We supply machine builders with handling equipment that they fit into their own loading, packing and assembly cells. We need a six-axis collaborative robot arm to offer them; its control cabinet is bought separately.

1. Carry 12 kg at 1300 mm, measured from shoulder axis to wrist bending axis, with the tool pointing down. Closer in, any attitude is allowed. The load's centre lies on the tool axis, up to 100 mm from the mounting face.
2. Turn at least 150° each way at the elbow and a full turn each way at every other axis. Reach 120°/s at the two lowest axes and 180°/s at the rest.
3. Repeat a position within ±0.1 mm.
4. Weigh under 45 kg, so that two people can mount it.
5. Bolt to our customers' tables: four M8 on a 174 mm circle, and two 8 mm pins on a 178 mm circle, midway between bolts. The foot, apart from its cable, stays within a 220 mm circle.
6. Take tools to ISO 9409-1-50-4-M6. Grippers plug in by an eight-pole M8 connector, draw 24 V at 1.5 A, and must keep their grip at an emergency stop.
7. Run on 48 V DC, with 500 W on average for the drives and 2.5 kW for a few seconds.
8. Work beside people without a fence, to ISO 10218-1 and ISO/TS 15066. It holds its position when power fails. A trapped person can be freed without mains power, with the arm sinking no faster than 0.25 m/s.
9. Stand up to dust and coolant splashes indoors (IP54), with no cable along the outside of the arm.
10. Let a fitter exchange a faulty drive or circuit board on site with hand tools.
11. We expect 600 a year. This is a middle-priced product: cost matters, but not above reliability.
12. The maker should be a general robot builder with machining, sheet metal, plastics, printing, electronics and assembly, and suppliers of castings, forgings, extrusions, motors, gears and bearings.

## Design

**1. What each joint must hold**

The shoulder axis, J2, sets the scale. I take the arm level with the tool down, and estimate the links' masses. The moment is 9.81 × (12 × 1.38 load + 0.6 × 1.38 tool end + 3.2 × 1.34 wrist + 2.9 × 1.0 forearm + 5.8 × 0.69 elbow + 6.4 × 0.35 upper arm) = 302 N m. The elbow, J3, holds about 129 N m with the wrist stretched out. J4 and J5 hold about 27 N m each.

**2. Links that pass each other**

If upper arm and forearm lay in one plane, they would collide well before 150° of bend. With half widths of about 63 and 45 mm and 30° left between them, they would overlap for (63 + 45 × cos 30°) / sin 30° = 204 mm from the elbow. So the upper arm stands to one side. Its inner face is 110 mm from the middle plane and the elbow's branch reaches 52.5 mm, which leaves 57.5 mm between them. The price is some twisting of the upper arm.

The links are 690 and 610 mm long, which gives the 1300 mm.

**3. A wrist whose last two axes miss each other**

If J6 met J5, its drive, 119 mm long with its boards, would have to start below the J5 barrel. The tool face would then lie about 190 mm from J5, and the load 290 mm: 12 × 9.81 × 0.29 = 34 N m, above the 31 N m of the gear that fits an 85 mm barrel. I set J6 82 mm beside J5 instead. The face is then 95 mm down, the load's lever is √(82² + 195²) = 212 mm, and its moment is 25 N m.

**4. One hollow drive, in four sizes**

Each joint is a coaxial module: strain wave gear with crossed roller bearing, frameless motor, brake and two encoders. Belts would need tensioning and room along the links. Planetary gears have backlash that shows at 1.3 m.

| Joint | Must hold | Gear mean / peak | Motor, lasting | Brake |
|---|---|---|---|---|
| J2 | 302 | 281 / 459 | 345 | 484 |
| J3 | 129 | 140 / 204 | 144 | 252 |
| J4 | 27 | 49 / 82 | 61 | 81 |
| J5 | 27 | 31 / 54 | 36 | 50 |

All are N m at the joint. The motor figures take 75% gear efficiency: 3.8 × 121 × 0.75 = 345. J1 uses the J2 module and J6 the J5 module. J1 holds no weight about its own axis, but its bearing takes the arm's tilting moment. Even J2's peak of 459 N m is below that bearing's 580.

J2 is 7% over its gear's mean torque at full stretch. The next gear size is about 170 mm across and does not enter the 153 mm barrel. I keep the smaller gear for now, and the controller limits the mean over a cycle; the excess stays open. The 157 N m left below peak still accelerates the level, loaded arm (about 37 kg m²) and the geared-up rotor (about 13 kg m²) at some 3 rad/s².

At 150°/s J2's motor runs at 25 × 121 = 3025 rpm, of 3200 available.

**5. Keeping the gear centred and the position known**

The wave generator has no coupling, so the fits between it and the gear must centre it. The rotor shaft's seats are ground, and each bearing plate carries its bearing seat and both registers. A shim sets the rotor's end play, since the gear thrusts both ways.

A 17-bit ring reads the motor and a 20-bit ring the output. One output step at the load is 2π × 1382 / 2²⁰ = 0.008 mm. Contact force comes from motor current and the difference between the encoders. That saves a torque sensor in each joint, but it feels light contact less well.

**6. Castings that are both structure and skin**

The six structural bodies are sand-cast in aluminium A356, all but the base with general walls of about 4.5 mm, heat-treated, then machined where drives and links seat. Milling closed hollows from billet is impractical. Die-casting tools are hard to repay at 600 a year, and the hollows would still need cores.

At mid-length the upper arm sees about 200 N m. With I ≈ 2.6 × 10⁶ mm⁴ the stress is 200,000 × 66 / (2.6 × 10⁶) = 5 MPa, where the alloy's fatigue strength is about 60 MPa. The end openings raise it locally, but stiffness governs here.

The rims round the joint seals are thin: 1.5 mm at J1 and J3, and 1 mm at the wrist. They are machined inside and out, and need care in handling.

**7. A harness that lives inside the turning joints**

Supply and bus run through tubes of 14 to 26 mm bore.

- J1: 1.2 m of harness lies between two grips, most of it coiled on an acetal tray, so a full turn is 300° per metre.
- J2 to J3 and J4 to J5: loose fine-stranded cores share the twist along the link. If J4 and J5 twist the same way to their ends, 720° falls on roughly 0.7 m. This is the harness's hardest duty, and its life there isn't shown. A full-length harness must pass a twist test before release; if cores break, this run needs a coil or slip ring.
- J6: a six-ring slip ring passes power and data to the tool.

**8. Power that can be cut without dropping anything**

One 48 V rail feeds only the motor bridges. A second stays live at a stop for logic, brakes and gripper. Either of two stop lines blocks a joint's bridge and closes its spring-applied brake. A battery-fed release line shorts the motor's windings before it opens the brake, so the arm sinks slowly.

Lifting with J2 and J3 at full speed, with the tool down and so 115 N m at J3, takes (302 × 2.62 + 115 × 3.67) / 0.75 / 48 = 34 A. The controller caps the sum at 45 A for 2 s.

Each joint has a power board, cooled through a pad onto the drive's rear cover, and a control board above it.

**Making**

- Base, housings, upper arm, forearm: cast, machined, painted. Machined faces carry 2 mm of stock.
- Caps and covers: PC-ABS, injection-moulded, on foam beads.
- Stator carriers, bearing plates, cable tubes, rear covers, tool adapter, tool flange: turned 6061-T6, milled or drilled where needed.
- Output flanges: turned 7075-T6, for their threads.
- Rotor shafts: turned 42CrMo4, ground on their seats.
- Base plate and coil tray: laser-cut sheet.
- Circuit boards: FR4, with their parts soldered on. Of these, only the stacking connectors are in the model yet.
- Bought: gears, motors, brakes, encoders, bearings, seals, slip ring, connectors, screws.

**Assembly and service**

1. Build and test each module on the bench.
2. Screw the modules into shoulder, elbow and wrist from their output sides. J1 and J4 go in with boards fitted and cables plugged in.
3. Screw base to shoulder, coil the harness and close the base plate.
4. Join the links through the cover and plug openings, threading the harness at each step.
5. Fit slip ring, tool adapter, tool board and tool flange.
6. Fit the other four joints' boards from the cap ends, then close covers and caps.

**Check against the brief**

1. Load and reach: missed for lasting work with 12 kg at 1300 mm, where J2 exceeds its gear's mean torque by 7% (302 against 281 N m). Either the customer agrees to limited holds at full stretch, or J2 needs the next gear and a wider barrel. J3's 129 of 140 N m rests on estimated masses, so the links must be weighed.
2. Travel and speed: met. J3 turns ±165°, the others ±360°, though a table under the arm blocks the lower part of J2's turn; speeds are 150°/s at J1 and J2, 210 at J3 and 240 beyond.
3. Repeatability: to be tested.
4. Mass: met. It is specified at 35 kg, and the links' estimates, with about 18 kg for base and shoulder, add up to 37 kg, of 45 allowed.
5. Table: bolts and circle are met, with a 200 mm foot. The pin holes have only the general tolerance of ±0.2 mm and need a fit such as H7, and a close tolerance on their spacing. The cable's gland stands 58 mm out from the foot, beyond the 220 mm circle; the customer must say whether it counts as cable.
6. Tool: face and connector are met. 24 V × 1.5 A = 36 W fits the 40 W planned for the tool board, whose converter has yet to be designed in. The gripper's rail stays live at a stop.
7. Supply: the peak is met at 45 × 48 = 2.2 kW. The 500 W mean is to be tested.
8. Safety: the brakes hold every joint. Contact forces and conformity are to be tested, as is the sinking speed, estimated at 0.2 m/s. Freeing a person needs a 24 V battery in the cabinet.
9. Sealing: no cable runs along the outside of the arm. The base plate still needs a seal round its rim; then IP54 is to be tested.
10. Repair: met by screwed joints and plugs, but the boards of J1 and J4 come out only with their modules, and the arm must leave its table for J1 and for the board in the base.
11. Cost at 600 a year: not costed.
12. Maker: met; the processes are ordinary ones for such a shop and its suppliers.

design.py (build123d, millimetres) builds the pieces and their assembly, and ends with product, the parts list, where each made piece names the folder of its shop programs. Its other words: bodies: what moves as one, the first standing still; joins: how the copies of a body hold; joints: a tree, each at 0 in the pose drawn; couples: gears, screws, belts and cables; cables: drawn only; order: each copy with the way it comes from, and how far; show: about six seconds of the product at work; stands: false if it is held, hung or bolted down; mounted: what a wall, door or bench holds; yearly: how many are made in a year; spec: the ratings, loads, sizes and flows of such a product; drives: what moves each axis; tools: tool points with their payload; tolerances: datums, sizes and fits that matter, by piece. Part 1 of 4:

FILE: design.py
"""Six-axis collaborative arm, 12 kg at 1300 mm: six hollow drive modules in six aluminium castings."""

from dataclasses import dataclass, replace
from functools import cache
from math import atan2, cos, degrees, hypot, radians, sin, sqrt, tan

from build123d import *


# ---------------------------------------------------------------- axes and pose
SHOULDER_HEIGHT = 317
UPPER_LENGTH = 690
FORE_LENGTH = 610
WRIST_OFFSET = 82  # J6 passes this far ahead of J5
LEAN = 21.5

# Middle of each joint gap, along its axis
BASE_SEAM, SHOULDER_SEAM, ELBOW_SEAM, ROLL_SEAM, PITCH_SEAM, TOOL_SEAM = 99, 88, 84, -99, -44, -60
GAP = 1
STOCK = 2  # on cast faces that are machined
PRINT = 30  # length of the core prints
WALL = 4.5
RIM_SKIM = 15  # the outside is milled so far from the faces of J1 and J3, true to the step for their seals
MARK_D, MARK_DEPTH, MARK_FROM_SEAM = 3, 0.5, 5  # dimples that line up when J1, J3, J4 and J5 stand at zero

# ---------------------------------------------------------------- base
FOOT_R, FOOT_T, COLUMN_R = 100, 24, 75
FOOT_PCD, FOOT_HOLE, FOOT_SINK, FOOT_SINK_Z = 174, 9, 15, 15
FOOT_PIN, FOOT_PIN_DEPTH = 8, 12
BASE_ROOM_R = 66
PLATE_R, PLATE_T, PLATE_SEAT, PLATE_PCD = 79, 2.5, 3, 145
GLAND_Z, GLAND_D, GLAND_PITCH, GLAND_THREAD = 12, 16, 1.5, 10
GLAND_SEAT_X, GLAND_SEAT_D, RELIEF_LENGTH, SUPPLY_D = -96, 20, 62, 9
COUPLER_X, COUPLER_SIZE, COUPLER_SCREWS, COUPLER_EAR = -48, (24, 40, 20), 32, 8
EARTH_X, EARTH_SEAT_W, EARTH_D, LUG_T, LUG_REACH, LUG_LENGTH = -51, 20, 3, 0.8, 5.5, 9  # protective earth, under the web
INLET_R, INLET_MOUTH, INLET_POST_ANGLES = 31, 22, (90, 225, 315)  # the board that guards the bus where it enters the arm
TRAY_R, TRAY_T, TRAY_POST = 53.5, 3, 10
COIL_R, COIL_INNER_R, COIL_TURNS, COIL_RISE = 42, 18, 5, 75  # the harness lies on the tray like a clock spring, which J1 winds and unwinds

# ---------------------------------------------------------------- shoulder, elbow and wrist
SHOULDER_R, ELBOW_R, BRANCH_R, WRIST_R = 76.5, 59, 52.5, 42.5
BLEND = 12
SPIGOT_R, SPIGOT_PLAY = 46, 1  # carries J4 inside the forearm's root
PITCH_END = 50  # far rim of the J5 barrel
REGISTER_R, REGISTER_DEPTH = 39.7, 9  # centres the cap on that rim, and stops its tabs
WINDOW_R, WINDOW_AT, WINDOW_LIMIT = 23, 11, 30  # cable way between the wrist's barrels

# ---------------------------------------------------------------- upper arm
UPPER_END_R = (77.3, 59.8)
UPPER_WAIST, UPPER_BACK, UPPER_BACK_CROWN, UPPER_BACK_EDGE = 2.5, 164, 600, 12
UPPER_FRONT, UPPER_FRONT_CROWN, UPPER_FRONT_EDGE, UPPER_BLEND = 110, 130, 8, 20

# ---------------------------------------------------------------- forearm
FORE_TOP_Z, FORE_END_R = -156, (43.3, 45)
FORE_BACK, FORE_BACK_CROWN, FORE_BACK_EDGE = -91, 500, 14
FORE_FRONT_TOP, FORE_FRONT_TIP, FORE_FRONT_CROWN, FORE_FRONT_EDGE = -45, -54, 3, 10
ROOT_END, ROOT_END_R, ROOT_EDGE, NECK_END = -203, 49, 9, -194
ROOT_BLEND, TIP_BLEND = 12, 8
PLUG_R = 28  # opening for the J4 screws

# ---------------------------------------------------------------- tool flange, ISO 9409-1-50-4-M6
TOOL_R, TOOL_RING_END, TOOL_FACE = 42, -88, -95
ISO_RIM, ISO_RECESS, ISO_RECESS_DEPTH, ISO_PCD, ISO_THREAD, ISO_PIN = 63, 31.5, 6, 50, 8, 6
TOOL_PCD, TOOL_SCREWS, TOOL_SCREW_SEAT = 71, 8, -84.7
TOOL_FLOOR, TOOL_ROOM_R, ADAPTER_R, ADAPTER_WEB, ADAPTER_RIM = -82.5, 31.5, 39, 5, 9
SOCKET_Z, SOCKET_SEAT_R, SOCKET_SEAT_D, SOCKET_PITCH = -77.5, 40, 11, 0.5

# ---------------------------------------------------------------- behind a brake: encoders, rear cover and boards
# Heights count from the brake's back, away from the output.
BOARD_T, BOARD_HOLE_R, POST_PCD, TOOL_POST = 1.6, 9, 52, 6
POST_ANGLES, POST_AF, POST_STUD, BOARD_SCREW = (60, 180, 300), 5.5, 6, 5
READER_CHIP, READ_GAP, RING_T, RING_GAP, SET_SCREW = 1.7, 0.5, 4, 0.5, (2.5, 4)  # each ring is set over its reader by a feeler
REAR_ANGLES, REAR_SCREW, REAR_SCREW_SEAT, REAR_PILOT, LEAD_SLOT, SLOT_CORNER = (30, 150, 270), (2.5, 20), 15.5, 1.5, 16, 4
REAR_TOP, PAD_T, PAD_SQUEEZE, REAR_BOSS_R, COLLAR_R, COLLAR_Z = 18.5, 2.5, 0.5, 3.5, 10, 20.4
TRACK_Z = BOARD_T + READER_CHIP + READ_GAP
FLOOR_Z = TRACK_Z + 2 * (RING_T + RING_GAP)
POWER_Z = REAR_TOP + PAD_T
CONTROL_R, TOOL_BOARD_R, TOOL_BOARD_FLAT, TOOL_NOTCH_W = 34, 30.5, 22, 12
NOTCH_R, NOTCH_W, NOTCH_SIDE, HARNESS_ANGLE, TUBE_ANGLE = 27.5, 18, 3, 120, 240
STACK_AT, STACK_SIZE, STACK_SOCKET_H = (-15, -2.5), (3.4, 13.2), 6  # board-to-board connector, 2 x 10 at 1.27
BUS_IN_ANGLE, BUS_OUT_ANGLE, BUS_MOUTH, BUS_SIDE = 210, 270, 19, 9  # both bus sockets face the tube
LEAD_MOUTH, LEAD_SIDE, PLUG_H = 21, 4.6, 2.2  # sockets of brake and reader
TOOL_MOUTH, TOOL_WIRE_H, PORT_ANGLE, PORT_R = 13, 1.8, 42, 20.5
BUS_D, LEAD_D, TOOL_CORE_D, BEND = 3, 1.8, 1.3, 3.2
GRIP_LENGTH, GRIP_RIM, GRIP_WEB, RUBBER_PRESS = 3, 0.6, 1, 0.2  # rubber insert that holds the harness
SLIP_D, SLIP_LENGTH, SLIP_STUB, SLIP_FLATS, SLIP_LEAD_R = 12.5, 20, 6, 5, 1.5  # capsule slip ring in the tube of J6
SLEEVE_LIP, SLEEVE_RIM, STAY_LENGTH = 0.8, 0.4, 2.4  # its rubber sleeve, and the insert that holds its rotor still


@dataclass(frozen=True)
class Rear:
    """What lies behind the brake, in two sizes. A socket is (radius of its mouth, length of its plug, height of its wires)."""

    name: str
    motor_ring_r: float
    output_ring_r: float
    reader_bore: float
    reader_pcd: float
    cover_r: float
    cover_pcd: float
    board_r: float
    post: float  # between the two boards
    core_d: float  # of the supply's three cores
    grip_r: float  # seat of the cable grip, through which the harness's plugs are threaded
    tube_socket: tuple
    tube_side: float  # each supply socket stands so far beside its radius
    rim_socket: tuple
    rim_side: float
    motor_socket: tuple
    motor_depth: float  # of its plug in it
    lead_r: float  # where the brake's and the reader's leads pass the boards
    lead_side: float
    motor_pegs: tuple  # holes for a socket's pegs: how far behind its mouth, how far to each side, diameter
    supply_pegs: tuple = ()  # the tube's socket has one, in its middle, and the rim's has two
    standing_sockets: tuple = ()  # of the standing rail, where it has its own: mouth and side at the tube, and at the rim
    empty_pole: float = 0  # width of the pole that has no core, at one end of the rim's socket

    @property
    def core_side(self):
        return self.rim_side + self.empty_pole / 2

    @property
    def slot_r(self):
        return self.output_ring_r - 3

    @property
    def control_z(self):
        return POWER_Z + BOARD_T + self.post

    @property
    def bus_z(self):
        return self.control_z + BOARD_T + PLUG_H


# Large: the drive rail's plugs are XT60 (30 A, 60 A peak) on 2.5 mm2, and the standing rail's are Nano-Fit (6.5 A). The motor's is Mega-Fit with two
# poles a phase (2 x 23 A, and 34 A a phase with all poles loaded). Small: Micro-Fit 3.0 (8.5 A) for both rails, and Nano-Fit with two poles a phase (12 A).
# The small board's fuse lies between its two supply sockets, so their leads must not swap: the tube's has three poles, and the rim's a fourth, left empty.
LARGE = Rear("Large", motor_ring_r=23, output_ring_r=30, reader_bore=36, reader_pcd=52, cover_r=39.75, cover_pcd=71, board_r=43, post=20, core_d=2.4, grip_r=9,
             tube_socket=(23.5, 12, 4.1), tube_side=1.5, rim_socket=(31, 12, 4.1), rim_side=3, motor_socket=(34, 13, 6.5), motor_depth=12,
             lead_r=43.5, lead_side=11, motor_pegs=(8.65, 5.7, 3), standing_sockets=((26, -10.5), (31, 15)))
SMALL = Rear("Small", motor_ring_r=16.5, output_ring_r=22, reader_bore=25, reader_pcd=38, cover_r=29.75, cover_pcd=52, board_r=34, post=12, core_d=1.8, grip_r=8,
             tube_socket=(21, 7.5, 2.3), tube_side=0, rim_socket=(21, 7.5, 2.3), rim_side=1, motor_socket=(24.5, 5.5, 3.3), motor_depth=5.6,
             lead_r=31, lead_side=8, motor_pegs=(3.2, 2.5, 1.7), supply_pegs=(4.6, 2.35, 3), empty_pole=3)
STANDING_PEGS = (3.25, 1.25, 1.7)

# ---------------------------------------------------------------- screws
PITCH = {2.5: 0.45, 3: 0.5, 4: 0.7, 5: 0.8, 6: 1}
TAP_DRILL = {2.5: 2.05, 3: 2.5, 4: 3.3, 5: 4.2, 6: 5}
CLEAR = {2.5: 2.9, 3: 3.4, 4: 4.5, 5: 5.5, 6: 6.6}
HEAD = {2.5: 4.5, 3: 5.5, 4: 7, 5: 8.5, 6: 10}
KEY = {2.5: 2, 3: 2.5, 4: 3, 5: 4, 6: 5}
SUNK_HEAD = 6.72  # ISO 10642 M3
DOWEL_D, DOWEL_L, DOWEL_PLAY, DOWEL_PRESS = 4, 10, 0.03, 0.02
DOWEL_OUT, DOWEL_LAND = 4, 0.8  # each dowel stands beside a pilot, so its free end is relieved to a diamond
BEARING_PRESS = 0.01  # middle of k5
CENTRING_PLAY, RUN_OUT, GROUND_RUN_OUT = 0.01, 0.025, 0.01  # of the fits, turned and ground, that centre a gear on its wave generator


@dataclass(frozen=True)
class Drive:
    """Sizes of one drive module. z = 0 is its seat in the casting, and +z points to its output."""

    size: int
    back: Rear
    ratio: int
    rated: int  # N m, lasting
    peak: int
    tilt: int  # N m on the crossed roller bearing
    # hat-type strain wave gear, with the outside and bolt circles of the SHF and SHG series
    od: float
    pcd: float
    screw: tuple  # thread, length
    hat_d: float
    hat_rim: float
    roller_w: float
    spline_d: float
    spline_w: float
    spline_pcd: float
    spline_screw: tuple
    register: float
    wave_pcd: float
    wave_screw: tuple
    # output flange and the link on it
    out_t: float
    out_rim: float
    hub_d: float
    pilot_d: float
    link_pcd: float
    link_count: int
    link_screw: tuple
    web: float
    tube: tuple  # outside, bore
    steady: tuple  # bearing at the tube's rear end
    # rotor shaft
    bore: float
    nose: float
    seal_d: float
    front: tuple  # bearing: name, bore, outside, width
    rear: tuple
    # frameless motor and its carrier
    stator_d: float
    stack: float
    gap_d: float
    rotor_bore: float
    coil: float
    torque: float  # N m, lasting
    kt: float  # N m for each A rms
    rpm: int
    carrier_d: float
    flange_t: float
    plate_t: float
    keeper: tuple
    # brake
    brake_d: float
    brake_t: float
    brake_pcd: float
    brake_torque: float
    lead_d: float  # sets the way for the motor's six cores, whose hole is 1.5 wider
    motor_core_d: float
    throat: float  # length of the carrier's fit in the casting
    gear_grams: tuple  # flexspline, outer ring, inner ring, circular spline, wave generator
    motor_grams: tuple  # stack, windings, magnet ring
    brake_grams: tuple

    def __post_init__(self):
        z = self.__dict__
        z["z_gear"] = self.flange_t + self.plate_t
        z["z_ring"] = self.z_gear + self.hat_rim + self.roller_w
        z["z_spline"] = self.z_ring + 0.5 + self.spline_w
        z["z_out"] = self.z_spline + self.out_t
        z["z_wave"] = self.z_ring - 2
        z["z_stack"] = self.flange_t - 2.5 - self.coil - self.stack
        z["z_floor"] = self.z_stack - self.coil - 2
        z["z_back"] = self.z_floor - self.rear[3] - SHIM_ROOM - 1.5
        z["z_brake"] = self.z_back - self.brake_t
        z["z_tube"] = self.z_brake - FLOOR_Z - self.steady[3]
        z["stator_seat_r"] = self.stator_d / 2 + 0.025
        z["hat_bore_r"] = self.spline_d / 2 - 2.5
        z["room_r"] = self.stator_d / 2 - STATOR_RIM
        z["lead_r"] = self.room_r - self.lead_d / 2 - 1
        z["flats"] = self.rear[1] - 3
        z["oring_d"] = self.spline_d - 2
        z["engaged"] = self.screw[1] - self.z_ring
        z["room"] = self.od / 2 + (0.5 if self.back is LARGE else 0.3)  # in the housing, round the gear
        z["pin_r"] = (self.carrier_d + self.od) / 4
        z["brake_pilot_r"] = self.rear[2] / 2 + 2
        z["rated_amps"], z["peak_amps"] = (round(t / (self.ratio * GEAR_EFFICIENCY * self.kt), 1) for t in (self.rated, self.peak))


GEAR_EFFICIENCY = 0.75
STATOR_RIM, AIR_GAP, SPIGOT, PILOT, SEAL_W, WAVE_WEB = 1.8, 0.6, 1.2, 4, 4, 4
SHIM_ROOM, END_PLAY = 1, 0.05  # the wave generator thrusts the rotor either way, so a shim stops it
ORING_CORD, GROOVE_W, GROOVE_DEPTH = 1, 1.5, 0.78
BRAKE_ANGLES, KEEPER_ANGLES, CAP_POST_ANGLE = (30, 150, 270), (15, 105, 195, 285), 60
PIN_ANGLE, PIN_DEPTH, BRAKE_PILOT = 45, 7, 1  # dowel between casting and carrier; the carrier's spigot in the brake
B6703, B6704 = ("6703", 17, 23, 4), ("6704", 20, 27, 4)
B6705, B6706, B6707 = ("6705", 25, 32, 4), ("6706", 30, 37, 4), ("6707", 35, 44, 5)
B6709, B6810 = ("6709", 45, 55, 6), ("6810", 50, 65, 7)
BEARING_GRAMS = {B6703: 4, B6704: 6, B6705: 7, B6706: 8, B6707: 15, B6709: 25, B6810: 52}

D32 = Drive(  # J1 and J2
    size=32, back=LARGE, ratio=121, rated=281, peak=459, tilt=580,
    od=142, pcd=132, screw=(5, 50), hat_d=81, hat_rim=4, roller_w=24, spline_d=110, spline_w=13.5, spline_pcd=100,
    spline_screw=(5, 25), register=90, wave_pcd=43, wave_screw=(4, 10),
    out_t=14, out_rim=5.5, hub_d=90, pilot_d=56, link_pcd=76, link_count=12, link_screw=(6, 20), web=10, tube=(30, 26), steady=B6706,
    bore=31.5, nose=35, seal_d=42, front=B6810, rear=B6709,
    stator_d=100, stack=25, gap_d=72, rotor_bore=52, coil=6, torque=3.8, kt=0.16, rpm=3200,
    carrier_d=112, flange_t=6, plate_t=6, keeper=(3, 20),
    brake_d=96, brake_t=22, brake_pcd=82, brake_torque=4, lead_d=6.5, motor_core_d=2.4, throat=14,
    gear_grams=(295, 1100, 780, 410, 280), motor_grams=(520, 380, 390), brake_grams=(770, 30))
D25 = Drive(  # J3
    size=25, back=LARGE, ratio=101, rated=140, peak=204, tilt=258,
    od=110, pcd=102, screw=(4, 40), hat_d=63, hat_rim=3, roller_w=20, spline_d=85, spline_w=9.5, spline_pcd=75,
    spline_screw=(4, 20), register=68, wave_pcd=37, wave_screw=(3, 10),
    out_t=12, out_rim=5.5, hub_d=66, pilot_d=42, link_pcd=56, link_count=8, link_screw=(5, 16), web=8, tube=(25, 22), steady=B6705,
    bore=26, nose=30, seal_d=37, front=B6709, rear=B6707,
    stator_d=76, stack=22, gap_d=55, rotor_bore=42, coil=5, torque=1.9, kt=0.13, rpm=3900,
    carrier_d=86, flange_t=5, plate_t=5, keeper=(3, 16),
    brake_d=80, brake_t=16, brake_pcd=64, brake_torque=2.5, lead_d=5, motor_core_d=2, throat=12,
    gear_grams=(145, 550, 365, 170, 105), motor_grams=(260, 175, 170), brake_grams=(390, 18))
D20 = Drive(  # J4
    size=20, back=SMALL, ratio=101, rated=49, peak=82, tilt=187,
    od=90, pcd=84, screw=(3, 35), hat_d=51, hat_rim=3, roller_w=18, spline_d=70, spline_w=7.5, spline_pcd=62,
    spline_screw=(3, 16), register=56, wave_pcd=30, wave_screw=(2.5, 8),
    out_t=10, out_rim=4, hub_d=55, pilot_d=32, link_pcd=46, link_count=8, link_screw=(4, 12), web=6, tube=(20, 17), steady=B6704,
    bore=21, nose=24, seal_d=32, front=B6707, rear=B6706,
    stator_d=60, stack=16, gap_d=43, rotor_bore=33, coil=4.5, torque=0.8, kt=0.11, rpm=4200,
    carrier_d=70, flange_t=4, plate_t=4, keeper=(2.5, 12),
    brake_d=64, brake_t=12, brake_pcd=49, brake_torque=0.8, lead_d=3, motor_core_d=1.4, throat=12,
    gear_grams=(100, 330, 225, 95, 55), motor_grams=(120, 85, 75), brake_grams=(180, 10))
D17 = Drive(  # J5 and J6
    size=17, back=SMALL, ratio=101, rated=31, peak=54, tilt=124,
    od=80, pcd=74, screw=(3, 30), hat_d=44, hat_rim=2.5, roller_w=15, spline_d=60, spline_w=6.5, spline_pcd=54,
    spline_screw=(3, 16), register=48, wave_pcd=25, wave_screw=(2.5, 8),
    out_t=10, out_rim=5, hub_d=47, pilot_d=27, link_pcd=39, link_count=8, link_screw=(4, 12), web=6, tube=(17, 14), steady=B6703,
    bore=18, nose=20, seal_d=26, front=B6706, rear=B6705,
    stator_d=52, stack=14, gap_d=37, rotor_bore=28, coil=4, torque=0.48, kt=0.1, rpm=4200,
    carrier_d=60, flange_t=4, plate_t=3.5, keeper=(2.5, 12),
    brake_d=59.5, brake_t=12, brake_pcd=43, brake_torque=0.5, lead_d=3, motor_core_d=1.4, throat=10,
    gear_grams=(70, 240, 130, 55, 35), motor_grams=(80, 55, 50), brake_grams=(155, 7))
DRIVES = (D32, D25, D20, D17)


@dataclass(frozen=True, eq=False)
class Mouth:
    """Where a module sits: its axis in the casting that holds it, and the depth of its seat under that casting's face."""

    drive: Drive
    seam: tuple
    out: tuple
    deep: float
    facing: tuple  # toward the next module in that casting

    @property
    def frame(self):
        return Location(Plane(Vector(self.seam) - Vector(self.out) * (self.deep + GAP / 2), (1, 0, 0), self.out))

    @property
    def seat(self):
        """The module's own frame, turned so that its harness faces the next module."""
        way = heading(self.frame.inverse(), self.facing)
        return self.frame * Rot(0, 0, round(degrees(atan2(way.Y, way.X))) + HARNESS_ANGLE)

    @property
    def seal_r(self):
        return self.drive.od / 2 + (2.5 if self.drive.back is LARGE else 1.5)

    @property
    def hub_room(self):
        """In the link, round the gear or the spigot."""
        return SPIGOT_R + SPIGOT_PLAY if self.deep < 0 else self.drive.od / 2 + (1 if self.drive.back is LARGE else 0.5)


J1 = Mouth(D32, (0, 0, BASE_SEAM - SHOULDER_HEIGHT), (0, 0, -1), 32, (0, -1, 0))
J2 = Mouth(D32, (0, SHOULDER_SEAM, 0), (0, 1, 0), 32, (0, 0, -1))
J3 = Mouth(D25, (0, ELBOW_SEAM, 0), (0, 1, 0), 24, Vector(0, 0, -1).rotate(Axis.Y, 30))  # so that its leads pass between the cap's lugs
J4 = Mouth(D20, (0, 0, ROLL_SEAM), (0, 0, -1), -31.5, (0, -1, 0))
J5 = Mouth(D17, (0, PITCH_SEAM, 0), (0, -1, 0), 17.5, (-1, 0, 0))
J6 = Mouth(D17, (-WRIST_OFFSET, 0, TOOL_SEAM), (0, 0, -1), 35.5, (1, 0, 0))
SEAL_STEP, ROLL_SEAL_R = 2, 49.5

# The same axes in the links that the outputs carry
BASE_HUB = Pos(0, 0, SHOULDER_HEIGHT) * J1.frame
UPPER_HUBS = (J2.frame, Pos(0, 0, UPPER_LENGTH) * J3.frame)
ROOT_HUB, TIP_HUB = J4.frame, Pos(0, 0, -FORE_LENGTH) * J5.frame
TOOL_HUB = Pos(WRIST_OFFSET, 0, 0) * J6.frame
ADAPTER_Z = TOOL_HUB.position.Z - D17.z_out - ADAPTER_WEB  # the adapter's outer face


@dataclass(frozen=True, eq=False)
class Cap:
    """A sloping cap with a skirt. z runs out along the barrel, and x toward the skirt."""

    r: float
    top: float
    rim: float
    edge: float  # x at which the skirt leaves the rim
    skirt: float  # z of the skirt's end
    round: float
    frame: Location
    screw_r: float = 0
    screw_angles: tuple = ()

    def rim_at(self, x):
        return self.rim - x * tan(radians(CAP_SLOPE))

    @property
    def screws(self):
        """Each screw, at the face of the boss that it goes into."""
        return [(x, y, round(self.rim_at(x) - 3, 1)) for x, y in ring(2 * self.screw_r, self.screw_angles)]


CAP_SLOPE, CAP_CROWN, CAP_WALL, CAP_DRAFT, SKIRT_LEAN, SKIRT_CORNER, BEAD = 11.5, 700, 2.5, 1, 14, 9, 0.8
CAP_BOSS, CAP_WELL, CAP_FLOOR, SPOT_D, BEAD_SQUEEZE = 9.4, 6.2, 2.5, 11, 0.35
FACING = Location(Plane((0, 0, 0), (0, 0, 1), (0, -1, 0)))
SHOULDER_CAP = Cap(SHOULDER_R, 90, 65, 42, 9, 13, FACING, 66, (57, 144, 216, 303))
ELBOW_CAP = Cap(ELBOW_R, 61, 42, 32, 0, 9, FACING, 49.5, (65, 140, 220, 295))
WRIST_CAP = Cap(WRIST_R, 74, 48, 18, -5, 8, Location(Plane((-WRIST_OFFSET, 0, 0), (-1, 0, 0), (0, 0, 1))))
SKIRT_SCREW_Z = J6.frame.position.Z - (D17.z_floor + D17.z_back) / 2
SKIRT_POST, TAB_SCREW_Z, TAB_R, TAB_W, TAB_END = 10, 51, (33.6, 37.8), 9, 47
PITCH_CAP_R, PITCH_CAP_H, PITCH_CAP_EDGE = WRIST_R, 16, 8
PITCH_TAB_ANGLES, PITCH_TAB_R, PITCH_TAB_PLAY = (0, 120, 240), 35.2, 0.1
NUT_AF, NUT_T, NUT_R, NUT_PRESS = 5.5, 1.5, 38, 0.04  # thin M3 nut in each tab, and the radius of its outer face
PITCH_CAP_FRAME = Location(Plane((0, PITCH_END + BEAD, 0), (1, 0, 0), (0, 1, 0)))
PITCH_SCREWS = [Rot(0, 0, a) * Location(Plane((PITCH_CAP_R - 0.1, 0, -BEAD - REGISTER_DEPTH / 2), (0, 0, 1), (1, 0, 0))) for a in PITCH_TAB_ANGLES]


@dataclass(frozen=True, eq=False)
class Cover:
    """A flush cover, round or D-shaped. z = 0 is its ledge, and the straight end lies toward +y."""

    r: float
    straight: float
    hole_r: float
    screws: tuple
    crown: float
    frame: Location


def ring(pcd, angles):
    """Points on a bolt circle: at these angles, or so many at even steps from half a step."""
    if isinstance(angles, int):
        angles = [(k + 0.5) * 360 / angles for k in range(angles)]
    return [(pcd / 2 * cos(radians(a)), pcd / 2 * sin(radians(a))) for a in angles]


COVER_T, COVER_GAP, COVER_POCKET, COVER_BOSS, COVER_CORNER = 4, 0.4, 1.5, 7, 5
CHANNEL_INSET, CHANNEL_W = 1.2, 1.5  # for the foam bead under a cover
ROOT_COVER = Cover(36, 40, 23, ((0, -28), (-27.5, 30), (27.5, 30)), FORE_BACK_CROWN,
                   Location(Plane((0, FORE_BACK + COVER_T, FORE_TOP_Z), (-1, 0, 0), (0, -1, 0))))
TIP_COVER = Cover(34, 27, 24, ((0, -29), (-25, 16), (25, 16)), FORE_BACK_CROWN,
                  Location(Plane((0, FORE_BACK + COVER_T, -FORE_LENGTH), (1, 0, 0), (0, -1, 0))))
ROUND_COVER_ANGLES = (45, 135, 225, 305)  # one screw is out of step, so that the crown lies only one way
SHOULDER_COVER = Cover(56, 0, 45.5, tuple(ring(102, ROUND_COVER_ANGLES)), UPPER_BACK_CROWN,
                       Location(Plane((0, UPPER_BACK - COVER_T - 0.5, 0), (1, 0, 0), (0, 1, 0))))
ELBOW_COVER = Cover(45, 0, 35.5, tuple(ring(80, ROUND_COVER_ANGLES)), UPPER_BACK_CROWN,
                    Location(Plane((0, UPPER_BACK - COVER_T, UPPER_LENGTH), (1, 0, 0), (0, 1, 0))))
UP = (Align.CENTER, Align.CENTER, Align.MIN)
DOWN = (Align.CENTER, Align.CENTER, Align.MAX)


# ================================================================ sketches and features that many pieces share
def outline(points, plane=Plane.XZ):
    """A closed sketch through (u, v) corners; a third number is the corner's radius."""
    with BuildSketch(plane) as sketch:
        Polygon(*[p[:2] for p in points], align=None)
        for u, v, *radius in points:
            if radius:
                fillet(sketch.vertices().sort_by_distance((u, v, 0))[0], radius[0])
    return sketch.sketch


def turned(points, frame=Location()):
    """The solid that (r, z) corners sweep about the z axis of a frame."""
    with BuildPart() as solid:
        revolve(outline(points), Axis.Z)
    return solid.part.solid().moved(frame)


def point(frame, *at):
    return (frame * Pos(*at)).position


def heading(frame, way=(0, 0, 1)):
    return point(frame, *way) - frame.position


def rod(radius, start, end, seam=None):
    start, end = Vector(start), Vector(end)
    return Solid.make_cylinder(radius, (end - start).length, Plane(start, x_dir=seam, z_dir=end - start))


def band(inner, outer, low, high):
    return [(inner, low), (outer, low), (outer, high), (inner, high)]


def depths(thread, engaged):
    """Depth of thread and of drilling in a blind hole that takes so much of a screw."""
    return round(engaged + 2 * PITCH[thread], 1), round(engaged + 4.5 * PITCH[thread], 1)


def tapped(thread, engaged, spots, z, frame=Location(), way=-1):
    """Blind tapped holes that start at height z of a frame."""
    tap, drill = depths(thread, engaged)
    r, core = thread / 2, TAP_DRILL[thread] / 2
    hole = turned([(0, z), (r, z), (r, z + way * tap), (core, z + way * tap), (core, z + way * drill), (0, z + way * (drill + core * tan(radians(20))))])
    return [hole.moved(frame * Pos(x, y)) for x, y in spots]


def drilled(d, spots, low, high, frame=Location()):
    return [rod(d / 2, (x, y, low), (x, y, high)).moved(frame) for x, y in spots]


def mark_frame(x, y, z):
    """A zero mark on the side of a barrel that faces along x."""
    return Location(Plane((x, y, z), z_dir=(x, 0, 0)))


def zero_mark(*frames):
    return [dimple for frame in frames for dimple in drilled(MARK_D, [(0, 0)], -MARK_DEPTH, 2, frame)]


BASE_MARK = mark_frame(-COLUMN_R, 0, BASE_SEAM - MARK_FROM_SEAM)
SHOULDER_MARK = mark_frame(-COLUMN_R, 0, BASE_SEAM + MARK_FROM_SEAM - SHOULDER_HEIGHT)
UPPER_MARK = mark_frame(-ELBOW_R, ELBOW_SEAM + MARK_FROM_SEAM, UPPER_LENGTH)
ELBOW_MARKS = (mark_frame(ELBOW_R, ELBOW_SEAM - MARK_FROM_SEAM, 0), mark_frame(BRANCH_R, 0, ROLL_SEAM + MARK_FROM_SEAM))
FOREARM_MARKS = (mark_frame(BRANCH_R, 0, ROLL_SEAM - MARK_FROM_SEAM), mark_frame(WRIST_R, PITCH_SEAM - MARK_FROM_SEAM, -FORE_LENGTH))
WRIST_MARK = mark_frame(WRIST_R, PITCH_SEAM + MARK_FROM_SEAM, 0)


def twelve(pcd):
    return ring(pcd, range(0, 360, 30))


def blend_edges(part):
    """Where two round bodies run into each other."""
    return part.edges().filter_by(GeomType.BSPLINE)


# ================================================================ joint seats in the castings
def seat_profile(m):
    """What is machined out of a housing for its module: throat, seat, room for the gear, step for the gap seal, face."""
    d, bore = m.drive, m.drive.carrier_d / 2
    throat = [(0, -d.throat - 12), (bore, -d.throat - 12), (bore, -0.8), (bore + 0.8, 0)]
    if m.deep < 0:
        return throat + [(SPIGOT_R, 0), (SPIGOT_R, m.deep), (BRANCH_R + 5, m.deep), (BRANCH_R + 5, 8), (0, 8)]
    room, step = d.room, m.deep - SEAL_STEP
    return throat + [(room, 0), (room, step), (m.seal_r, step), (m.seal_r, m.deep), (room + 12, m.deep), (room + 12, m.deep + 8), (0, m.deep + 8)]


def pin_spot(d):
    return ring(2 * d.pin_r, [PIN_ANGLE])


def seat_cuts(m):
    d = m.drive
    return [turned(seat_profile(m), m.frame), *tapped(d.screw[0], d.engaged, twelve(d.pcd), 0, m.frame), *drilled(DOWEL_D - DOWEL_PRESS, pin_spot(d), -PIN_DEPTH, 0, m.seat)]


def seat_core(m, inner, far):
    """Sand core of a barrel: from its print at the joint face, through the seat's ring, to the far end."""
    d, throat, room = m.drive, m.drive.carrier_d / 2 - STOCK, m.drive.room - STOCK
    behind = -d.throat - 0.7 * (inner - throat)
    return turned([(0, m.deep + STOCK + PRINT + 1.5), (room, m.deep + STOCK + PRINT), (room, STOCK + 0.3, 2), (throat, STOCK, 2),
                   (throat, -d.throat, 3), (inner, behind, 5), (inner, far), (0, far - 2)], m.frame)


def hub_profile(m):
    """What is machined out of a link for an output: face, room for the gear, web and pilot bore."""
    d, face = m.drive, m.deep + GAP
    room, pilot = m.hub_room, d.pilot_d / 2
    mouth = [(room, face)] if m.deep > 0 else [(ROLL_SEAL_R, face), (ROLL_SEAL_R, face + SEAL_STEP), (room, face + SEAL_STEP)]
    return [(0, face - 8), (room + 12, face - 8), (room + 12, face), *mouth, (room, d.z_out), (pilot + 0.5, d.z_out), (pilot, d.z_out + 0.5),
            (pilot, d.z_out + d.web + 4), (0, d.z_out + d.web + 4)]


def hub_holes(d, frame, web=None):
    low, high = d.z_out - 1, d.z_out + (web or d.web) + 1
    return [*drilled(CLEAR[d.link_screw[0]], ring(d.link_pcd, d.link_count), low, high, frame), *drilled(DOWEL_D + DOWEL_PLAY, [(d.link_pcd / 2, 0)], low, high, frame)]


def hub_core(m, frame):
    """Sand core of a link's gear room, with its print, and the neck that goes through the web."""
    d, face = m.drive, m.deep + GAP
    room, neck = m.hub_room - STOCK, d.pilot_d / 2 - STOCK
    return turned([(0, face - STOCK - PRINT - 1.5), (room, face - STOCK - PRINT), (room, d.z_out - STOCK - 0.6, 3), (neck, d.z_out - STOCK + 0.4, 2),
                   (neck, d.z_out + d.web + 6), (0, d.z_out + d.web + 6)], frame)


# ================================================================ caps
def cap_line(c, gap=0):
    """Side view of the joint between cap and housing, gap below the cap's rim."""
    slope, far = tan(radians(CAP_SLOPE)), c.r + 20
    edge = c.edge + (c.rim_at(c.edge) - c.skirt) * tan(radians(SKIRT_LEAN))
    return [(-far, c.rim_at(-far) - gap), (c.edge - gap, c.rim_at(c.edge) - gap, 8 - gap),
            (edge - gap, c.skirt + slope * (c.r - edge) - gap, SKIRT_CORNER + gap), (far, c.skirt - slope * 20 - gap)]


def cap_side(c, gap=0):
    """All that lies on the cap's side of that joint."""
    far = c.r + 20
    with BuildPart() as side:
        extrude(outline([*cap_line(c, gap), (far, c.top + 60), (-far, c.top + 60)]), far, both=True)
    return side.part


@cache
def cap_body(c, inset=0):
    """The cap before it is trimmed to its rim; inset gives the room inside."""
    low, high = c.skirt - 12, c.top + 25
    radius = lambda z: c.r - inset - (z - (c.rim + c.skirt) / 2) * tan(radians(CAP_DRAFT))
    with BuildPart() as body:
        revolve(outline([(0, low), (radius(low), low), (radius(high), high), (0, high)]), Axis.Z)
        dome = Pos(0, 0, c.top) * Rot(0, CAP_SLOPE, 0) * Pos(0, 0, -CAP_CROWN) * Rot(0, 90, 0)
        add(Solid.make_sphere(CAP_CROWN - inset).moved(dome), mode=Mode.INTERSECT)
        fillet(body.faces().filter_by(GeomType.SPHERE)[0].edges(), c.round - inset)
    return body.part


def screw_boss(x, y, z, high):
    return turned([(0, z), (CAP_BOSS / 2, z), (CAP_BOSS / 2 + 0.012 * high, z + high), (0, z + high)], Pos(x, y))


def screw_well(x, y, z, high):
    r, floor = CLEAR[3] / 2, z + CAP_FLOOR
    return turned([(0, z), (r, z), (r, floor), (CAP_WELL / 2, floor), (CAP_WELL / 2 + 0.012 * high, z + high), (0, z + high)], Pos(x, y))


def cap_tab():
    """The tongue that reaches into the wrist housing opposite the skirt."""
    high = WRIST_CAP.top + 10 - TAB_END
    with BuildPart() as tab:
        with BuildSketch(Plane.XY.offset(TAB_END)):
            with Locations((0.35 - sum(TAB_R) / 2, 0)):
                RectangleRounded(TAB_R[1] - TAB_R[0] - 0.3, TAB_W, 1)
        extrude(amount=high, taper=-0.5)
    return tab.part


def skirt_pad():
    """The flat inside the wrist cap's skirt that its post bears on."""
    face = lambda z: D17.carrier_d / 2 + SKIRT_POST - (z - SKIRT_SCREW_Z) * tan(radians(CAP_DRAFT))
    low, high = WRIST_CAP.skirt - 12, WRIST_CAP.top
    with BuildPart() as pad:
        extrude(outline([(face(low), low), (WRIST_R, low), (WRIST_R, high), (face(high), high)]), 12, both=True)
        add(cap_side(WRIST_CAP), mode=Mode.INTERSECT)
    return pad.part


def cap_lugs(c):
    return [screw_boss(*at, 45) for at in c.screws] or [cap_tab(), skirt_pad()]


def make_cap(c):
    with BuildPart() as cap:
        add(cap_body(c))
        add(cap_side(c), mode=Mode.INTERSECT)
        add(cap_body(c, CAP_WALL), mode=Mode.SUBTRACT)
        add([lug & cap_body(c, CAP_WALL / 2) for lug in cap_lugs(c)])
        if c.screws:
            add([screw_well(*at, 45) for at in c.screws], mode=Mode.SUBTRACT)
        else:
            add([countersink(SKIRT_SCREW, 5), *drilled(4, [(0, 0)], -10, -4, TAB_SCREW)], mode=Mode.SUBTRACT)
    return cap.part


def countersink(frame, deep):
    """For an M3 countersunk screw whose head's face lies at the frame's origin."""
    r, head = CLEAR[3] / 2, SUNK_HEAD / 2
    return turned([(0, -deep), (r, -deep), (r, r - head), (head + 2.5, 2.5), (0, 2.5)], frame)


SKIRT_SCREW = Location(Plane((WRIST_R + 0.2, 0, SKIRT_SCREW_Z), z_dir=(1, 0, 0)))
TAB_SCREW = Location(Plane((0.1 - WRIST_R, 0, TAB_SCREW_Z), z_dir=(-1, 0, 0)))


def make_shoulder_cap():
    return make_cap(SHOULDER_CAP)


def make_elbow_cap():
    return make_cap(ELBOW_CAP)


def make_wrist_cap():
    return make_cap(WRIST_CAP)


def pitch_cap_body(inset=0):
    r, top = PITCH_CAP_R - inset, PITCH_CAP_H - inset
    return turned([(0, 0), (r, 0), (r - 0.02 * top, top - 1, PITCH_CAP_EDGE - inset), (0, top)])


def nut_pocket():
    """Takes a nut from the tab's end, as far as two shoulders, and goes on to core out the tab."""
    end, narrow = -BEAD - REGISTER_DEPTH, NUT_AF - 1
    stop, draft = end + REGISTER_DEPTH / 2 + (NUT_AF - narrow / 2) * tan(radians(30)), REGISTER_DEPTH * tan(radians(0.5))
    with BuildPart() as pocket:
        for low, high, width, thick in ((end, stop, NUT_AF - NUT_PRESS + draft, NUT_T + 0.2), (stop, PITCH_CAP_H, narrow, NUT_T)):
            with BuildSketch(Plane.XY.offset(low)):
                with Locations((NUT_R - NUT_T / 2 - 0.05, 0)):
                    Rectangle(thick, width)
            extrude(amount=high - low, taper=0.5)
        add(Solid.make_cylinder(PITCH_CAP_R, PITCH_CAP_H + 1) - pitch_cap_body(CAP_WALL), mode=Mode.SUBTRACT)
    return pocket.part


def pitch_cap_tabs():
    """Three tabs centre the cap in the barrel's register, and stand on its floor, which sets the squeeze of the seal."""
    fit, wall, top, end = REGISTER_R - PITCH_TAB_PLAY, PITCH_CAP_R - CAP_WALL / 2, PITCH_CAP_H - CAP_WALL / 2 - 1, -BEAD - REGISTER_DEPTH
    with BuildPart() as tabs:
        with BuildSketch(Plane.XY.offset(end)):
            with Locations(*[Rot(0, 0, a) * Pos(PITCH_TAB_R + 5, 0) for a in PITCH_TAB_ANGLES]):
                RectangleRounded(10, TAB_W, 1)
        extrude(amount=PITCH_CAP_H - end, taper=-0.5)
        revolve(outline([(0, end), (fit - 0.4, end), (fit - 0.1, end + 1), (fit, 0), (wall, 0), (wall - 0.3, top, PITCH_CAP_EDGE - CAP_WALL / 2), (0, top)]),
                Axis.Z, mode=Mode.INTERSECT)
        add([nut_pocket().rotate(Axis.Z, a) for a in PITCH_TAB_ANGLES], mode=Mode.SUBTRACT)
    return tabs.solids()


def make_pitch_cap():
    with BuildPart() as cap:
        add(pitch_cap_body())
        add(pitch_cap_body(CAP_WALL), mode=Mode.SUBTRACT)
        add(pitch_cap_tabs())
        add([hole for at in PITCH_SCREWS for hole in drilled(CLEAR[3], [(0, 0)], -9, 0, at)], mode=Mode.SUBTRACT)
    return cap.part


def make_cap_bead(c):
    """Foam bead under a cap's rim."""
    with BuildPart() as bead:
        revolve(outline(band(c.r - 2.6, c.r - 0.7, c.skirt - 10, c.top)), Axis.Z)
        add(cap_side(c, BEAD + BEAD_SQUEEZE), mode=Mode.INTERSECT)
        add(cap_side(c), mode=Mode.SUBTRACT)
    return bead.part


def make_pitch_bead():
    with BuildPart() as bead:
        revolve(outline(band(PITCH_CAP_R - 2.4, PITCH_CAP_R - 0.5, -BEAD - BEAD_SQUEEZE, 0)), Axis.Z)
    return bead.part


def cap_bosses(c):
    """Lugs inside a barrel for its cap's screws."""
    lugs = []
    for (x, y, z), angle in zip(c.screws, c.screw_angles):
        with BuildPart() as lug:
            with BuildSketch(Plane.XY.offset(z - 14)):
                with Locations(Rot(0, 0, angle) * Pos(c.screw_r + 6, 0)):
                    SlotCenterToCenter(12, SPOT_D - 1.6)
            extrude(amount=14 + 3 + STOCK + 4)
        lugs.append(lug.part.moved(c.frame))
    return lugs


def cap_seat_cuts(c):
    cuts = [cap_side(c, BEAD).moved(c.frame)]
    for x, y, z in c.screws:
        cuts += [*drilled(SPOT_D, [(x, y)], z, z + 15, c.frame), *tapped(3, 8 - CAP_FLOOR, [(x, y)], z, c.frame)]
    return cuts


# ================================================================ covers
def cover_outline(c, grow=0):
    r = c.r + grow
    with BuildSketch() as sketch:
        Circle(r)
        if c.straight:
            Rectangle(2 * r, r + 1, align=(Align.CENTER, Align.MIN), mode=Mode.SUBTRACT)
            Rectangle(2 * r, c.straight + grow, align=(Align.CENTER, Align.MIN))
            fillet(sketch.vertices().group_by(Axis.Y)[-1], COVER_CORNER + grow)
    return sketch.sketch


def cover_top(c):
    return COVER_T + 0.5 * (c is SHOULDER_COVER)


def cover_screws(c):
    """Each screw's head, just under the cover's crowned face."""
    return [Pos(x, y, round(cover_top(c) - x * x / (2 * c.crown) - 0.35, 1)) for x, y in c.screws]


def cover_pocket(c):
    return turned([(0, 0), (c.hole_r - 1, 0), (c.hole_r - 3, COVER_POCKET), (0, COVER_POCKET)])


@cache
def cover_body(c):
    top = cover_top(c)
    with BuildPart() as body:
        extrude(cover_outline(c), top + 1, taper=2)
        add((fore_beam() if c.straight else crown(c.crown, UPPER_BACK, -1, -100, UPPER_LENGTH + 100)).moved(c.frame.inverse()), mode=Mode.INTERSECT)
    return body.part


def make_cover(c):
    with BuildPart() as cover:
        add(cover_body(c))
        add([cover_pocket(c), *[countersink(at, 6) for at in cover_screws(c)]], mode=Mode.SUBTRACT)
    return cover.part


def cover_band(c, width, height):
    """A band under a cover's rim, from the floor of the channel in its ledge."""
    with BuildPart() as strip:
        with BuildSketch(Plane.XY.offset(-BEAD)):
            add(cover_outline(c, width / 2 - CHANNEL_INSET))
            add(cover_outline(c, -width / 2 - CHANNEL_INSET), mode=Mode.SUBTRACT)
        extrude(amount=height)
    return strip.part


def make_cover_bead(c):
    return cover_band(c, CHANNEL_W - 0.1, BEAD + BEAD_SQUEEZE)


def cover_cuts(c, floor):
    """A cover's recess, the channel for its bead, its opening down to floor, and its tapped holes."""
    with BuildPart() as recess:
        extrude(cover_outline(c, COVER_GAP), 10)
        add(cover_band(c, CHANNEL_W, BEAD))
    return [recess.part.moved(c.frame), *drilled(2 * c.hole_r, [(0, 0)], floor, 1, c.frame), *drilled(3, c.screws, -COVER_BOSS - 0.5, 1, c.frame)]


def cover_ledge(c, deep):
    """Metal under a cover's rim and screws, which the core leaves."""
    with BuildPart() as ledge:
        with Locations((0, 0, -deep)):
            Cylinder(c.r + 9, deep + 3, align=UP)
            if c.straight:
                with Locations((0, c.straight / 2 + 3)):
                    Box(2 * c.r + 18, c.straight + 2, deep + 3, align=UP)
        if deep < COVER_BOSS:
            with Locations(*[(x, y, -COVER_BOSS) for x, y in c.screws]):
                Cone(4, 5, COVER_BOSS, align=UP)
    return ledge.part.moved(c.frame)


def cover_core(c, floor):
    return turned([(0, floor), (c.hole_r - STOCK, floor), (c.hole_r - STOCK, COVER_T + PRINT), (0, COVER_T + PRINT + 1)], c.frame)


# ================================================================ base
def base_outside():
    top = BASE_SEAM - GAP / 2
    return [(FOOT_R - 1, 0), (FOOT_R, 1), (FOOT_R, FOOT_T, 5), (COLUMN_R, FOOT_T, 4), (COLUMN_R, top - 0.5), (COLUMN_R - 0.5, top)]


def base_heights():
    """Top and underside of the web."""
    top = BASE_HUB.position.Z - D32.z_out
    return top, top - D32.web


def base_cast_room():
    """The cast hollow under the web."""
    under = base_heights()[1] - STOCK
    return [(0, -5), (BASE_ROOM_R, -5), (BASE_ROOM_R - 2, under, 6), (0, under)]


GLAND = Location(Plane((GLAND_SEAT_X, 0, GLAND_Z), z_dir=(-1, 0, 0)))
PIN_SPOTS = ring(FOOT_PCD + 4, (90, 270))


def make_base():
    top, (web, under), pilot = BASE_SEAM - GAP / 2, base_heights(), D32.pilot_d / 2
    with BuildPart() as base:
        revolve(outline([(pilot, 0), *base_outside(), (J1.hub_room, top), (J1.hub_room, web), (pilot + 0.5, web), (pilot, web - 0.5)]), Axis.Z)
        revolve(outline(base_cast_room()), Axis.Z, mode=Mode.SUBTRACT)
        Cylinder(SHOULDER_COVER.hole_r, under, align=UP, mode=Mode.SUBTRACT)  # seat of the J1 screws
        with BuildSketch(Plane.XY.offset(under)):  # seat of the earth lug
            SlotCenterPoint((EARTH_X / 2, 0), (EARTH_X, 0), EARTH_SEAT_W)
        extrude(amount=-LUG_LENGTH, mode=Mode.SUBTRACT)
        Cylinder(PLATE_R + 0.5, PLATE_SEAT, align=UP, mode=Mode.SUBTRACT)
        add(hub_holes(D32, BASE_HUB) + tapped(3, 8 - PLATE_T, ring(PLATE_PCD, 6), PLATE_SEAT, way=1), mode=Mode.SUBTRACT)
        add(drilled(FOOT_HOLE, ring(FOOT_PCD, 4), 0, FOOT_T) + drilled(FOOT_SINK, ring(FOOT_PCD, 4), FOOT_SINK_Z, FOOT_T + 5), mode=Mode.SUBTRACT)
        add(drilled(FOOT_PIN, PIN_SPOTS, 0, FOOT_PIN_DEPTH), mode=Mode.SUBTRACT)
        add(tapped(3, BOARD_SCREW - LUG_T, [(EARTH_X, 0)], under, way=1) + zero_mark(BASE_MARK), mode=Mode.SUBTRACT)
        add([*drilled(GLAND_SEAT_D, [(0, 0)], 0, 10, GLAND), *drilled(GLAND_D, [(0, 0)], -GLAND_THREAD - 3, 1, GLAND),
             *drilled(GLAND_D - GLAND_PITCH, [(0, 0)], -36, 0, GLAND)], mode=Mode.SUBTRACT)
    return base.part


PLATE_SPOTS, COUPLER_SPOTS, INLET_SPOTS = ring(PLATE_PCD, 6), [(COUPLER_X, k * COUPLER_SCREWS / 2) for k in (-1, 1)], ring(POST_PCD, INLET_POST_ANGLES)
INLET_Z = PLATE_SEAT + SMALL.post
TRAY_Z = INLET_Z + BOARD_T + TRAY_POST

def plate_holes():
    return PLATE_SPOTS + COUPLER_SPOTS + INLET_SPOTS


def make_base_plate():
    with BuildPart() as plate:
        Cylinder(PLATE_R, PLATE_T, align=UP)
        add([countersink(Pos(x, y) * Rot(180, 0, 0), 5) for x, y in plate_holes()], mode=Mode.SUBTRACT)
    return plate.part


def make_coil_tray():
    """The harness's coil slides on it, and its outer end is held by a grip in the large hole"""
    with BuildPart() as tray:
        Cylinder(TRAY_R, TRAY_T, align=UP)
        with Locations((COIL_R, 0)):
            Cylinder(LARGE.grip_r, TRAY_T, align=UP, mode=Mode.SUBTRACT)
        add([countersink(Pos(x, y, TRAY_T), 5) for x, y in INLET_SPOTS], mode=Mode.SUBTRACT)
    return tray.part


def make_inlet_board():
    with BuildPart() as board:
        with BuildSketch():
            Circle(INLET_R)
            with Locations(*INLET_SPOTS):
                Circle(1.6, mode=Mode.SUBTRACT)
        extrude(amount=BOARD_T)
    return board.part


# ================================================================ shoulder and elbow
def tee(c, along, down, branch):
    """A barrel with a branch under it, blended, and long at the cap's end."""
    with BuildPart() as skin:
        revolve(outline([(0, -c.top - 12), (c.r, -c.top - 12), (c.r, along), (0, along + 2)], Plane.ZY), Axis.Y)
        revolve(outline([(0, 0), (branch[0][0], 0), *branch, (0, down - 2)], Plane.YZ), Axis.Z)
        fillet(blend_edges(skin), BLEND)
    return skin.part


@cache
def shoulder_skin():
    foot = BASE_SEAM + GAP / 2 - SHOULDER_HEIGHT - STOCK
    return tee(SHOULDER_CAP, SHOULDER_SEAM - GAP / 2 + STOCK, foot, [(COLUMN_R, foot)])


@cache
def elbow_skin():
    face, foot = ROLL_SEAM + GAP / 2 - STOCK, J4.frame.position.Z - STOCK
    return tee(ELBOW_CAP, ELBOW_SEAM - GAP / 2 + STOCK, foot, [(BRANCH_R, face), (SPIGOT_R + STOCK, face - 1), (SPIGOT_R + STOCK, foot)])


def tee_core(c, m, branch):
    """The barrel's core joined to the branch's; the seat's ring stays whole where it crosses the branch."""
    with BuildPart() as core:
        add(branch)
        add(turned([(0, -m.drive.throat - 7), (c.r - 2, -m.drive.throat - 5, 3), (c.r - 2, 50), (0, 50)], m.frame), mode=Mode.SUBTRACT)
        add(seat_core(m, c.r - WALL, -m.frame.position.Y - c.top - PRINT))
        add(cap_bosses(c), mode=Mode.SUBTRACT)
    return core.part


@cache
def shoulder_core():
    return tee_core(SHOULDER_CAP, J2, seat_core(J1, COLUMN_R - WALL, J1.frame.position.Z))


@cache
def elbow_core():
    throat, inner, top = D20.carrier_d / 2 - STOCK, BRANCH_R - WALL, J4.frame.position.Z
    branch = turned([(0, STOCK + PRINT + 1.5), (throat, STOCK + PRINT), (throat, -D20.throat, 3), (SPIGOT_R - 5.5, -D20.throat - 5, 3),
                     (SPIGOT_R - 5.5, J4.deep - 3, 3), (inner, J4.deep - 10, 4), (inner, top), (0, top - 2)], J4.frame)
    return tee_core(ELBOW_CAP, J3, branch)


TOOLING_HOLES, TOOLING_DEPTH = ring(124, (15, 195)), 28  # bolt the casting to its milling fixture


def make_shoulder():
    with BuildPart() as shoulder:
        add(shoulder_skin())
        add(shoulder_core(), mode=Mode.SUBTRACT)
        add(seat_cuts(J1) + seat_cuts(J2), mode=Mode.SUBTRACT)
        add(drilled(CLEAR[6], TOOLING_HOLES, -TOOLING_DEPTH, 0, J2.frame), mode=Mode.SUBTRACT)
        add(cap_seat_cuts(SHOULDER_CAP) + zero_mark(SHOULDER_MARK), mode=Mode.SUBTRACT)
    return shoulder.part


def make_elbow():
    with BuildPart() as elbow:
        add(elbow_skin())
        add(elbow_core(), mode=Mode.SUBTRACT)
        add(seat_cuts(J3) + seat_cuts(J4), mode=Mode.SUBTRACT)
        add(cap_seat_cuts(ELBOW_CAP) + zero_mark(*ELBOW_MARKS), mode=Mode.SUBTRACT)
    return elbow.part


# ================================================================ wrist
@cache
def wrist_skin(stock=0):
    """The walls round the gears are too thin to leave as cast, so the outside is milled all over. With stock, the J5 barrel has draft from its middle."""
    near, far, foot, r = PITCH_SEAM - 12, PITCH_END + 8, TOOL_SEAM + GAP / 2 - STOCK, WRIST_R + stock
    radius = lambda y: r + (PITCH_END / 2 - abs(y)) * tan(radians(1.1))
    flank = [(radius(near), near), (radius(0), 0, 80), (radius(far), far)] if stock else [(r, near), (r, far)]
    with BuildPart() as skin:
        revolve(outline([(0, near), *flank, (0, far)], Plane.XY), Axis.Y)
        add(turned([(0, foot - 1.5), (r, foot), (r, WRIST_CAP.top), (0, WRIST_CAP.top)], Pos(-WRIST_OFFSET, 0) * Rot(0, 0, 180)))
        fillet(blend_edges(skin), BLEND - stock)
        with Locations((0, PITCH_SEAM + GAP / 2 - STOCK, 0)):
            Box(300, PITCH_END - PITCH_SEAM - GAP / 2 + 2 * STOCK, 300, align=(Align.CENTER, Align.MIN, Align.CENTER), mode=Mode.INTERSECT)
    return skin.part


@cache
def wrist_core():
    inner = WRIST_R - WALL + 0.2
    with BuildPart() as core:
        add(rod(WINDOW_R, (0, WINDOW_AT, WINDOW_AT), (-WRIST_OFFSET, WINDOW_AT, WINDOW_AT), (0, -1, 0)) & rod(WINDOW_LIMIT, (0, 0, 0), (-WRIST_OFFSET, 0, 0), (0, -1, 0)))
        add(seat_core(J5, inner, J5.frame.position.Y - PITCH_END - STOCK - PRINT))
        add(seat_core(J6, inner, J6.frame.position.Z - WRIST_CAP.top - 10))
    return core.part


def make_wrist():
    with BuildPart() as wrist:
        add(wrist_skin())
        add(wrist_core(), mode=Mode.SUBTRACT)
        add(seat_cuts(J5) + seat_cuts(J6), mode=Mode.SUBTRACT)
        add(cap_seat_cuts(WRIST_CAP) + zero_mark(WRIST_MARK), mode=Mode.SUBTRACT)
        add([rod(WRIST_R + 5, (0, PITCH_END, 0), (0, PITCH_END + 5, 0)), countersink(WRIST_CAP.frame * TAB_SCREW, 7)], mode=Mode.SUBTRACT)
        add([rod(REGISTER_R, (0, PITCH_END - REGISTER_DEPTH, 0), (0, PITCH_END, 0)), *[countersink(PITCH_CAP_FRAME * at, 5) for at in PITCH_SCREWS]], mode=Mode.SUBTRACT)
    return wrist.part


# ================================================================ upper arm and forearm
def plan(radii, low, high, back, front, waist=0):
    """A link's outline seen along y: two round ends at heights low and high, joined by slightly hollow flanks."""
    length = high - low
    s0, s1 = ((radii[0] - radii[1] + k * 4 * waist) / length for k in (1, -1))
    c0, c1 = sqrt(1 - s0 * s0), sqrt(1 - s1 * s1)
    (x0, z0), (x1, z1) = (radii[0] * c0, low + radii[0] * s0), (radii[1] * c1, high + radii[1] * s1)
    with BuildPart() as prism:
        with BuildSketch(Plane.XZ.offset(-back)):
            with BuildLine():
                for k in (1, -1):
                    Spline((k * x0, z0), (k * x1, z1), tangents=[(-k * s0, c0), (-k * s1, c1)])
                ThreePointArc((x0, z0), (0, low - radii[0]), (-x0, z0))
                ThreePointArc((x1, z1), (0, high + radii[1]), (-x1, z1))
            make_face()
        extrude(amount=front - back, dir=(0, 1, 0))
    return prism.part


def crown(radius, y, way, low, high):
    """A round bar along z whose skin touches y from the side that way points to."""
    return rod(radius, (0, y + way * radius, low), (0, y + way * radius, high), (0, way, 0))


@cache
def upper_skin():
    span = (-130, UPPER_LENGTH + 130)
    with BuildPart() as front:
        add(crown(UPPER_FRONT_CROWN, UPPER_FRONT, 1, *span))
        add(rod(SHOULDER_R, (0, 60, 0), (0, 200, 0), (0, 0, -1)))
        add(rod(ELBOW_R, (0, 60, UPPER_LENGTH), (0, 200, UPPER_LENGTH), (0, 0, 1)))
        fillet(blend_edges(front), UPPER_BLEND)
    with BuildPart() as skin:
        add(plan(UPPER_END_R, 0, UPPER_LENGTH, 70, 180, UPPER_WAIST))
        add(crown(UPPER_BACK_CROWN, UPPER_BACK, -1, *span), mode=Mode.INTERSECT)
        fillet(skin.faces().sort_by(Axis.Y)[-1].edges(), UPPER_BACK_EDGE)
        add(front.part, mode=Mode.INTERSECT)
        flanks = [f for f in skin.faces() if f.geom_type == GeomType.EXTRUSION or f.geom_type == GeomType.CYLINDER and round(f.radius, 1) in UPPER_END_R]
        fillet([e for f in flanks for e in f.edges() if e.geom_type != GeomType.LINE and e.center().Y < UPPER_BACK - UPPER_BACK_EDGE - 8], UPPER_FRONT_EDGE)
        for m, frame in zip((J2, J3), UPPER_HUBS):
            add(turned([(0, -20), (90, -20), (90, m.deep + GAP - STOCK + 0.3), (0, m.deep + GAP - STOCK - 2)], frame), mode=Mode.SUBTRACT)
    return skin.part


def web_plug(d, frame, radius):
    """Metal of a link's barrel and web, which its core leaves."""
    top = d.z_out + d.web + STOCK
    return turned([(0, 0), (radius, 0), (radius, top - 1.2), (0, top + 0.6)], frame)


def cover_floor(c, d, frame):
    """Height of a web's outer face in its cover's frame."""
    return round((c.frame.inverse() * frame * Pos(0, 0, d.z_out + d.web)).position.Z, 2)


UPPER_ENDS = tuple(zip((J2, J3), UPPER_HUBS, (SHOULDER_COVER, ELBOW_COVER)))


@cache
def upper_core():
    span = (-130, UPPER_LENGTH + 130)
    with BuildPart() as core:
        add(plan([r - WALL - 0.3 for r in UPPER_END_R], 0, UPPER_LENGTH, 90, 180, UPPER_WAIST))
        add(crown(UPPER_BACK_CROWN, UPPER_BACK - WALL, -1, *span), mode=Mode.INTERSECT)
        fillet(core.faces().sort_by(Axis.Y)[-1].edges(), UPPER_BACK_EDGE - WALL)
        add(crown(UPPER_FRONT_CROWN - WALL, UPPER_FRONT + WALL, 1, *span), mode=Mode.INTERSECT)
        fillet(core.faces().sort_by(Axis.Y)[0].edges(), UPPER_FRONT_EDGE - WALL)
        for (m, frame, c), radius in zip(UPPER_ENDS, UPPER_END_R):
            add([web_plug(m.drive, frame, radius), cover_ledge(replace(c, r=c.r - 6), COVER_BOSS)], mode=Mode.SUBTRACT)
            add([hub_core(m, frame), cover_core(c, cover_floor(c, m.drive, frame) + STOCK + 2)])
    return core.part


def make_upper_arm():
    with BuildPart() as arm:
        add(upper_skin())
        add(upper_core(), mode=Mode.SUBTRACT)
        for m, frame, c in UPPER_ENDS:
            add([turned(hub_profile(m), frame), *hub_holes(m.drive, frame), *cover_cuts(c, cover_floor(c, m.drive, frame))], mode=Mode.SUBTRACT)
        add(zero_mark(UPPER_MARK), mode=Mode.SUBTRACT)
    return arm.part
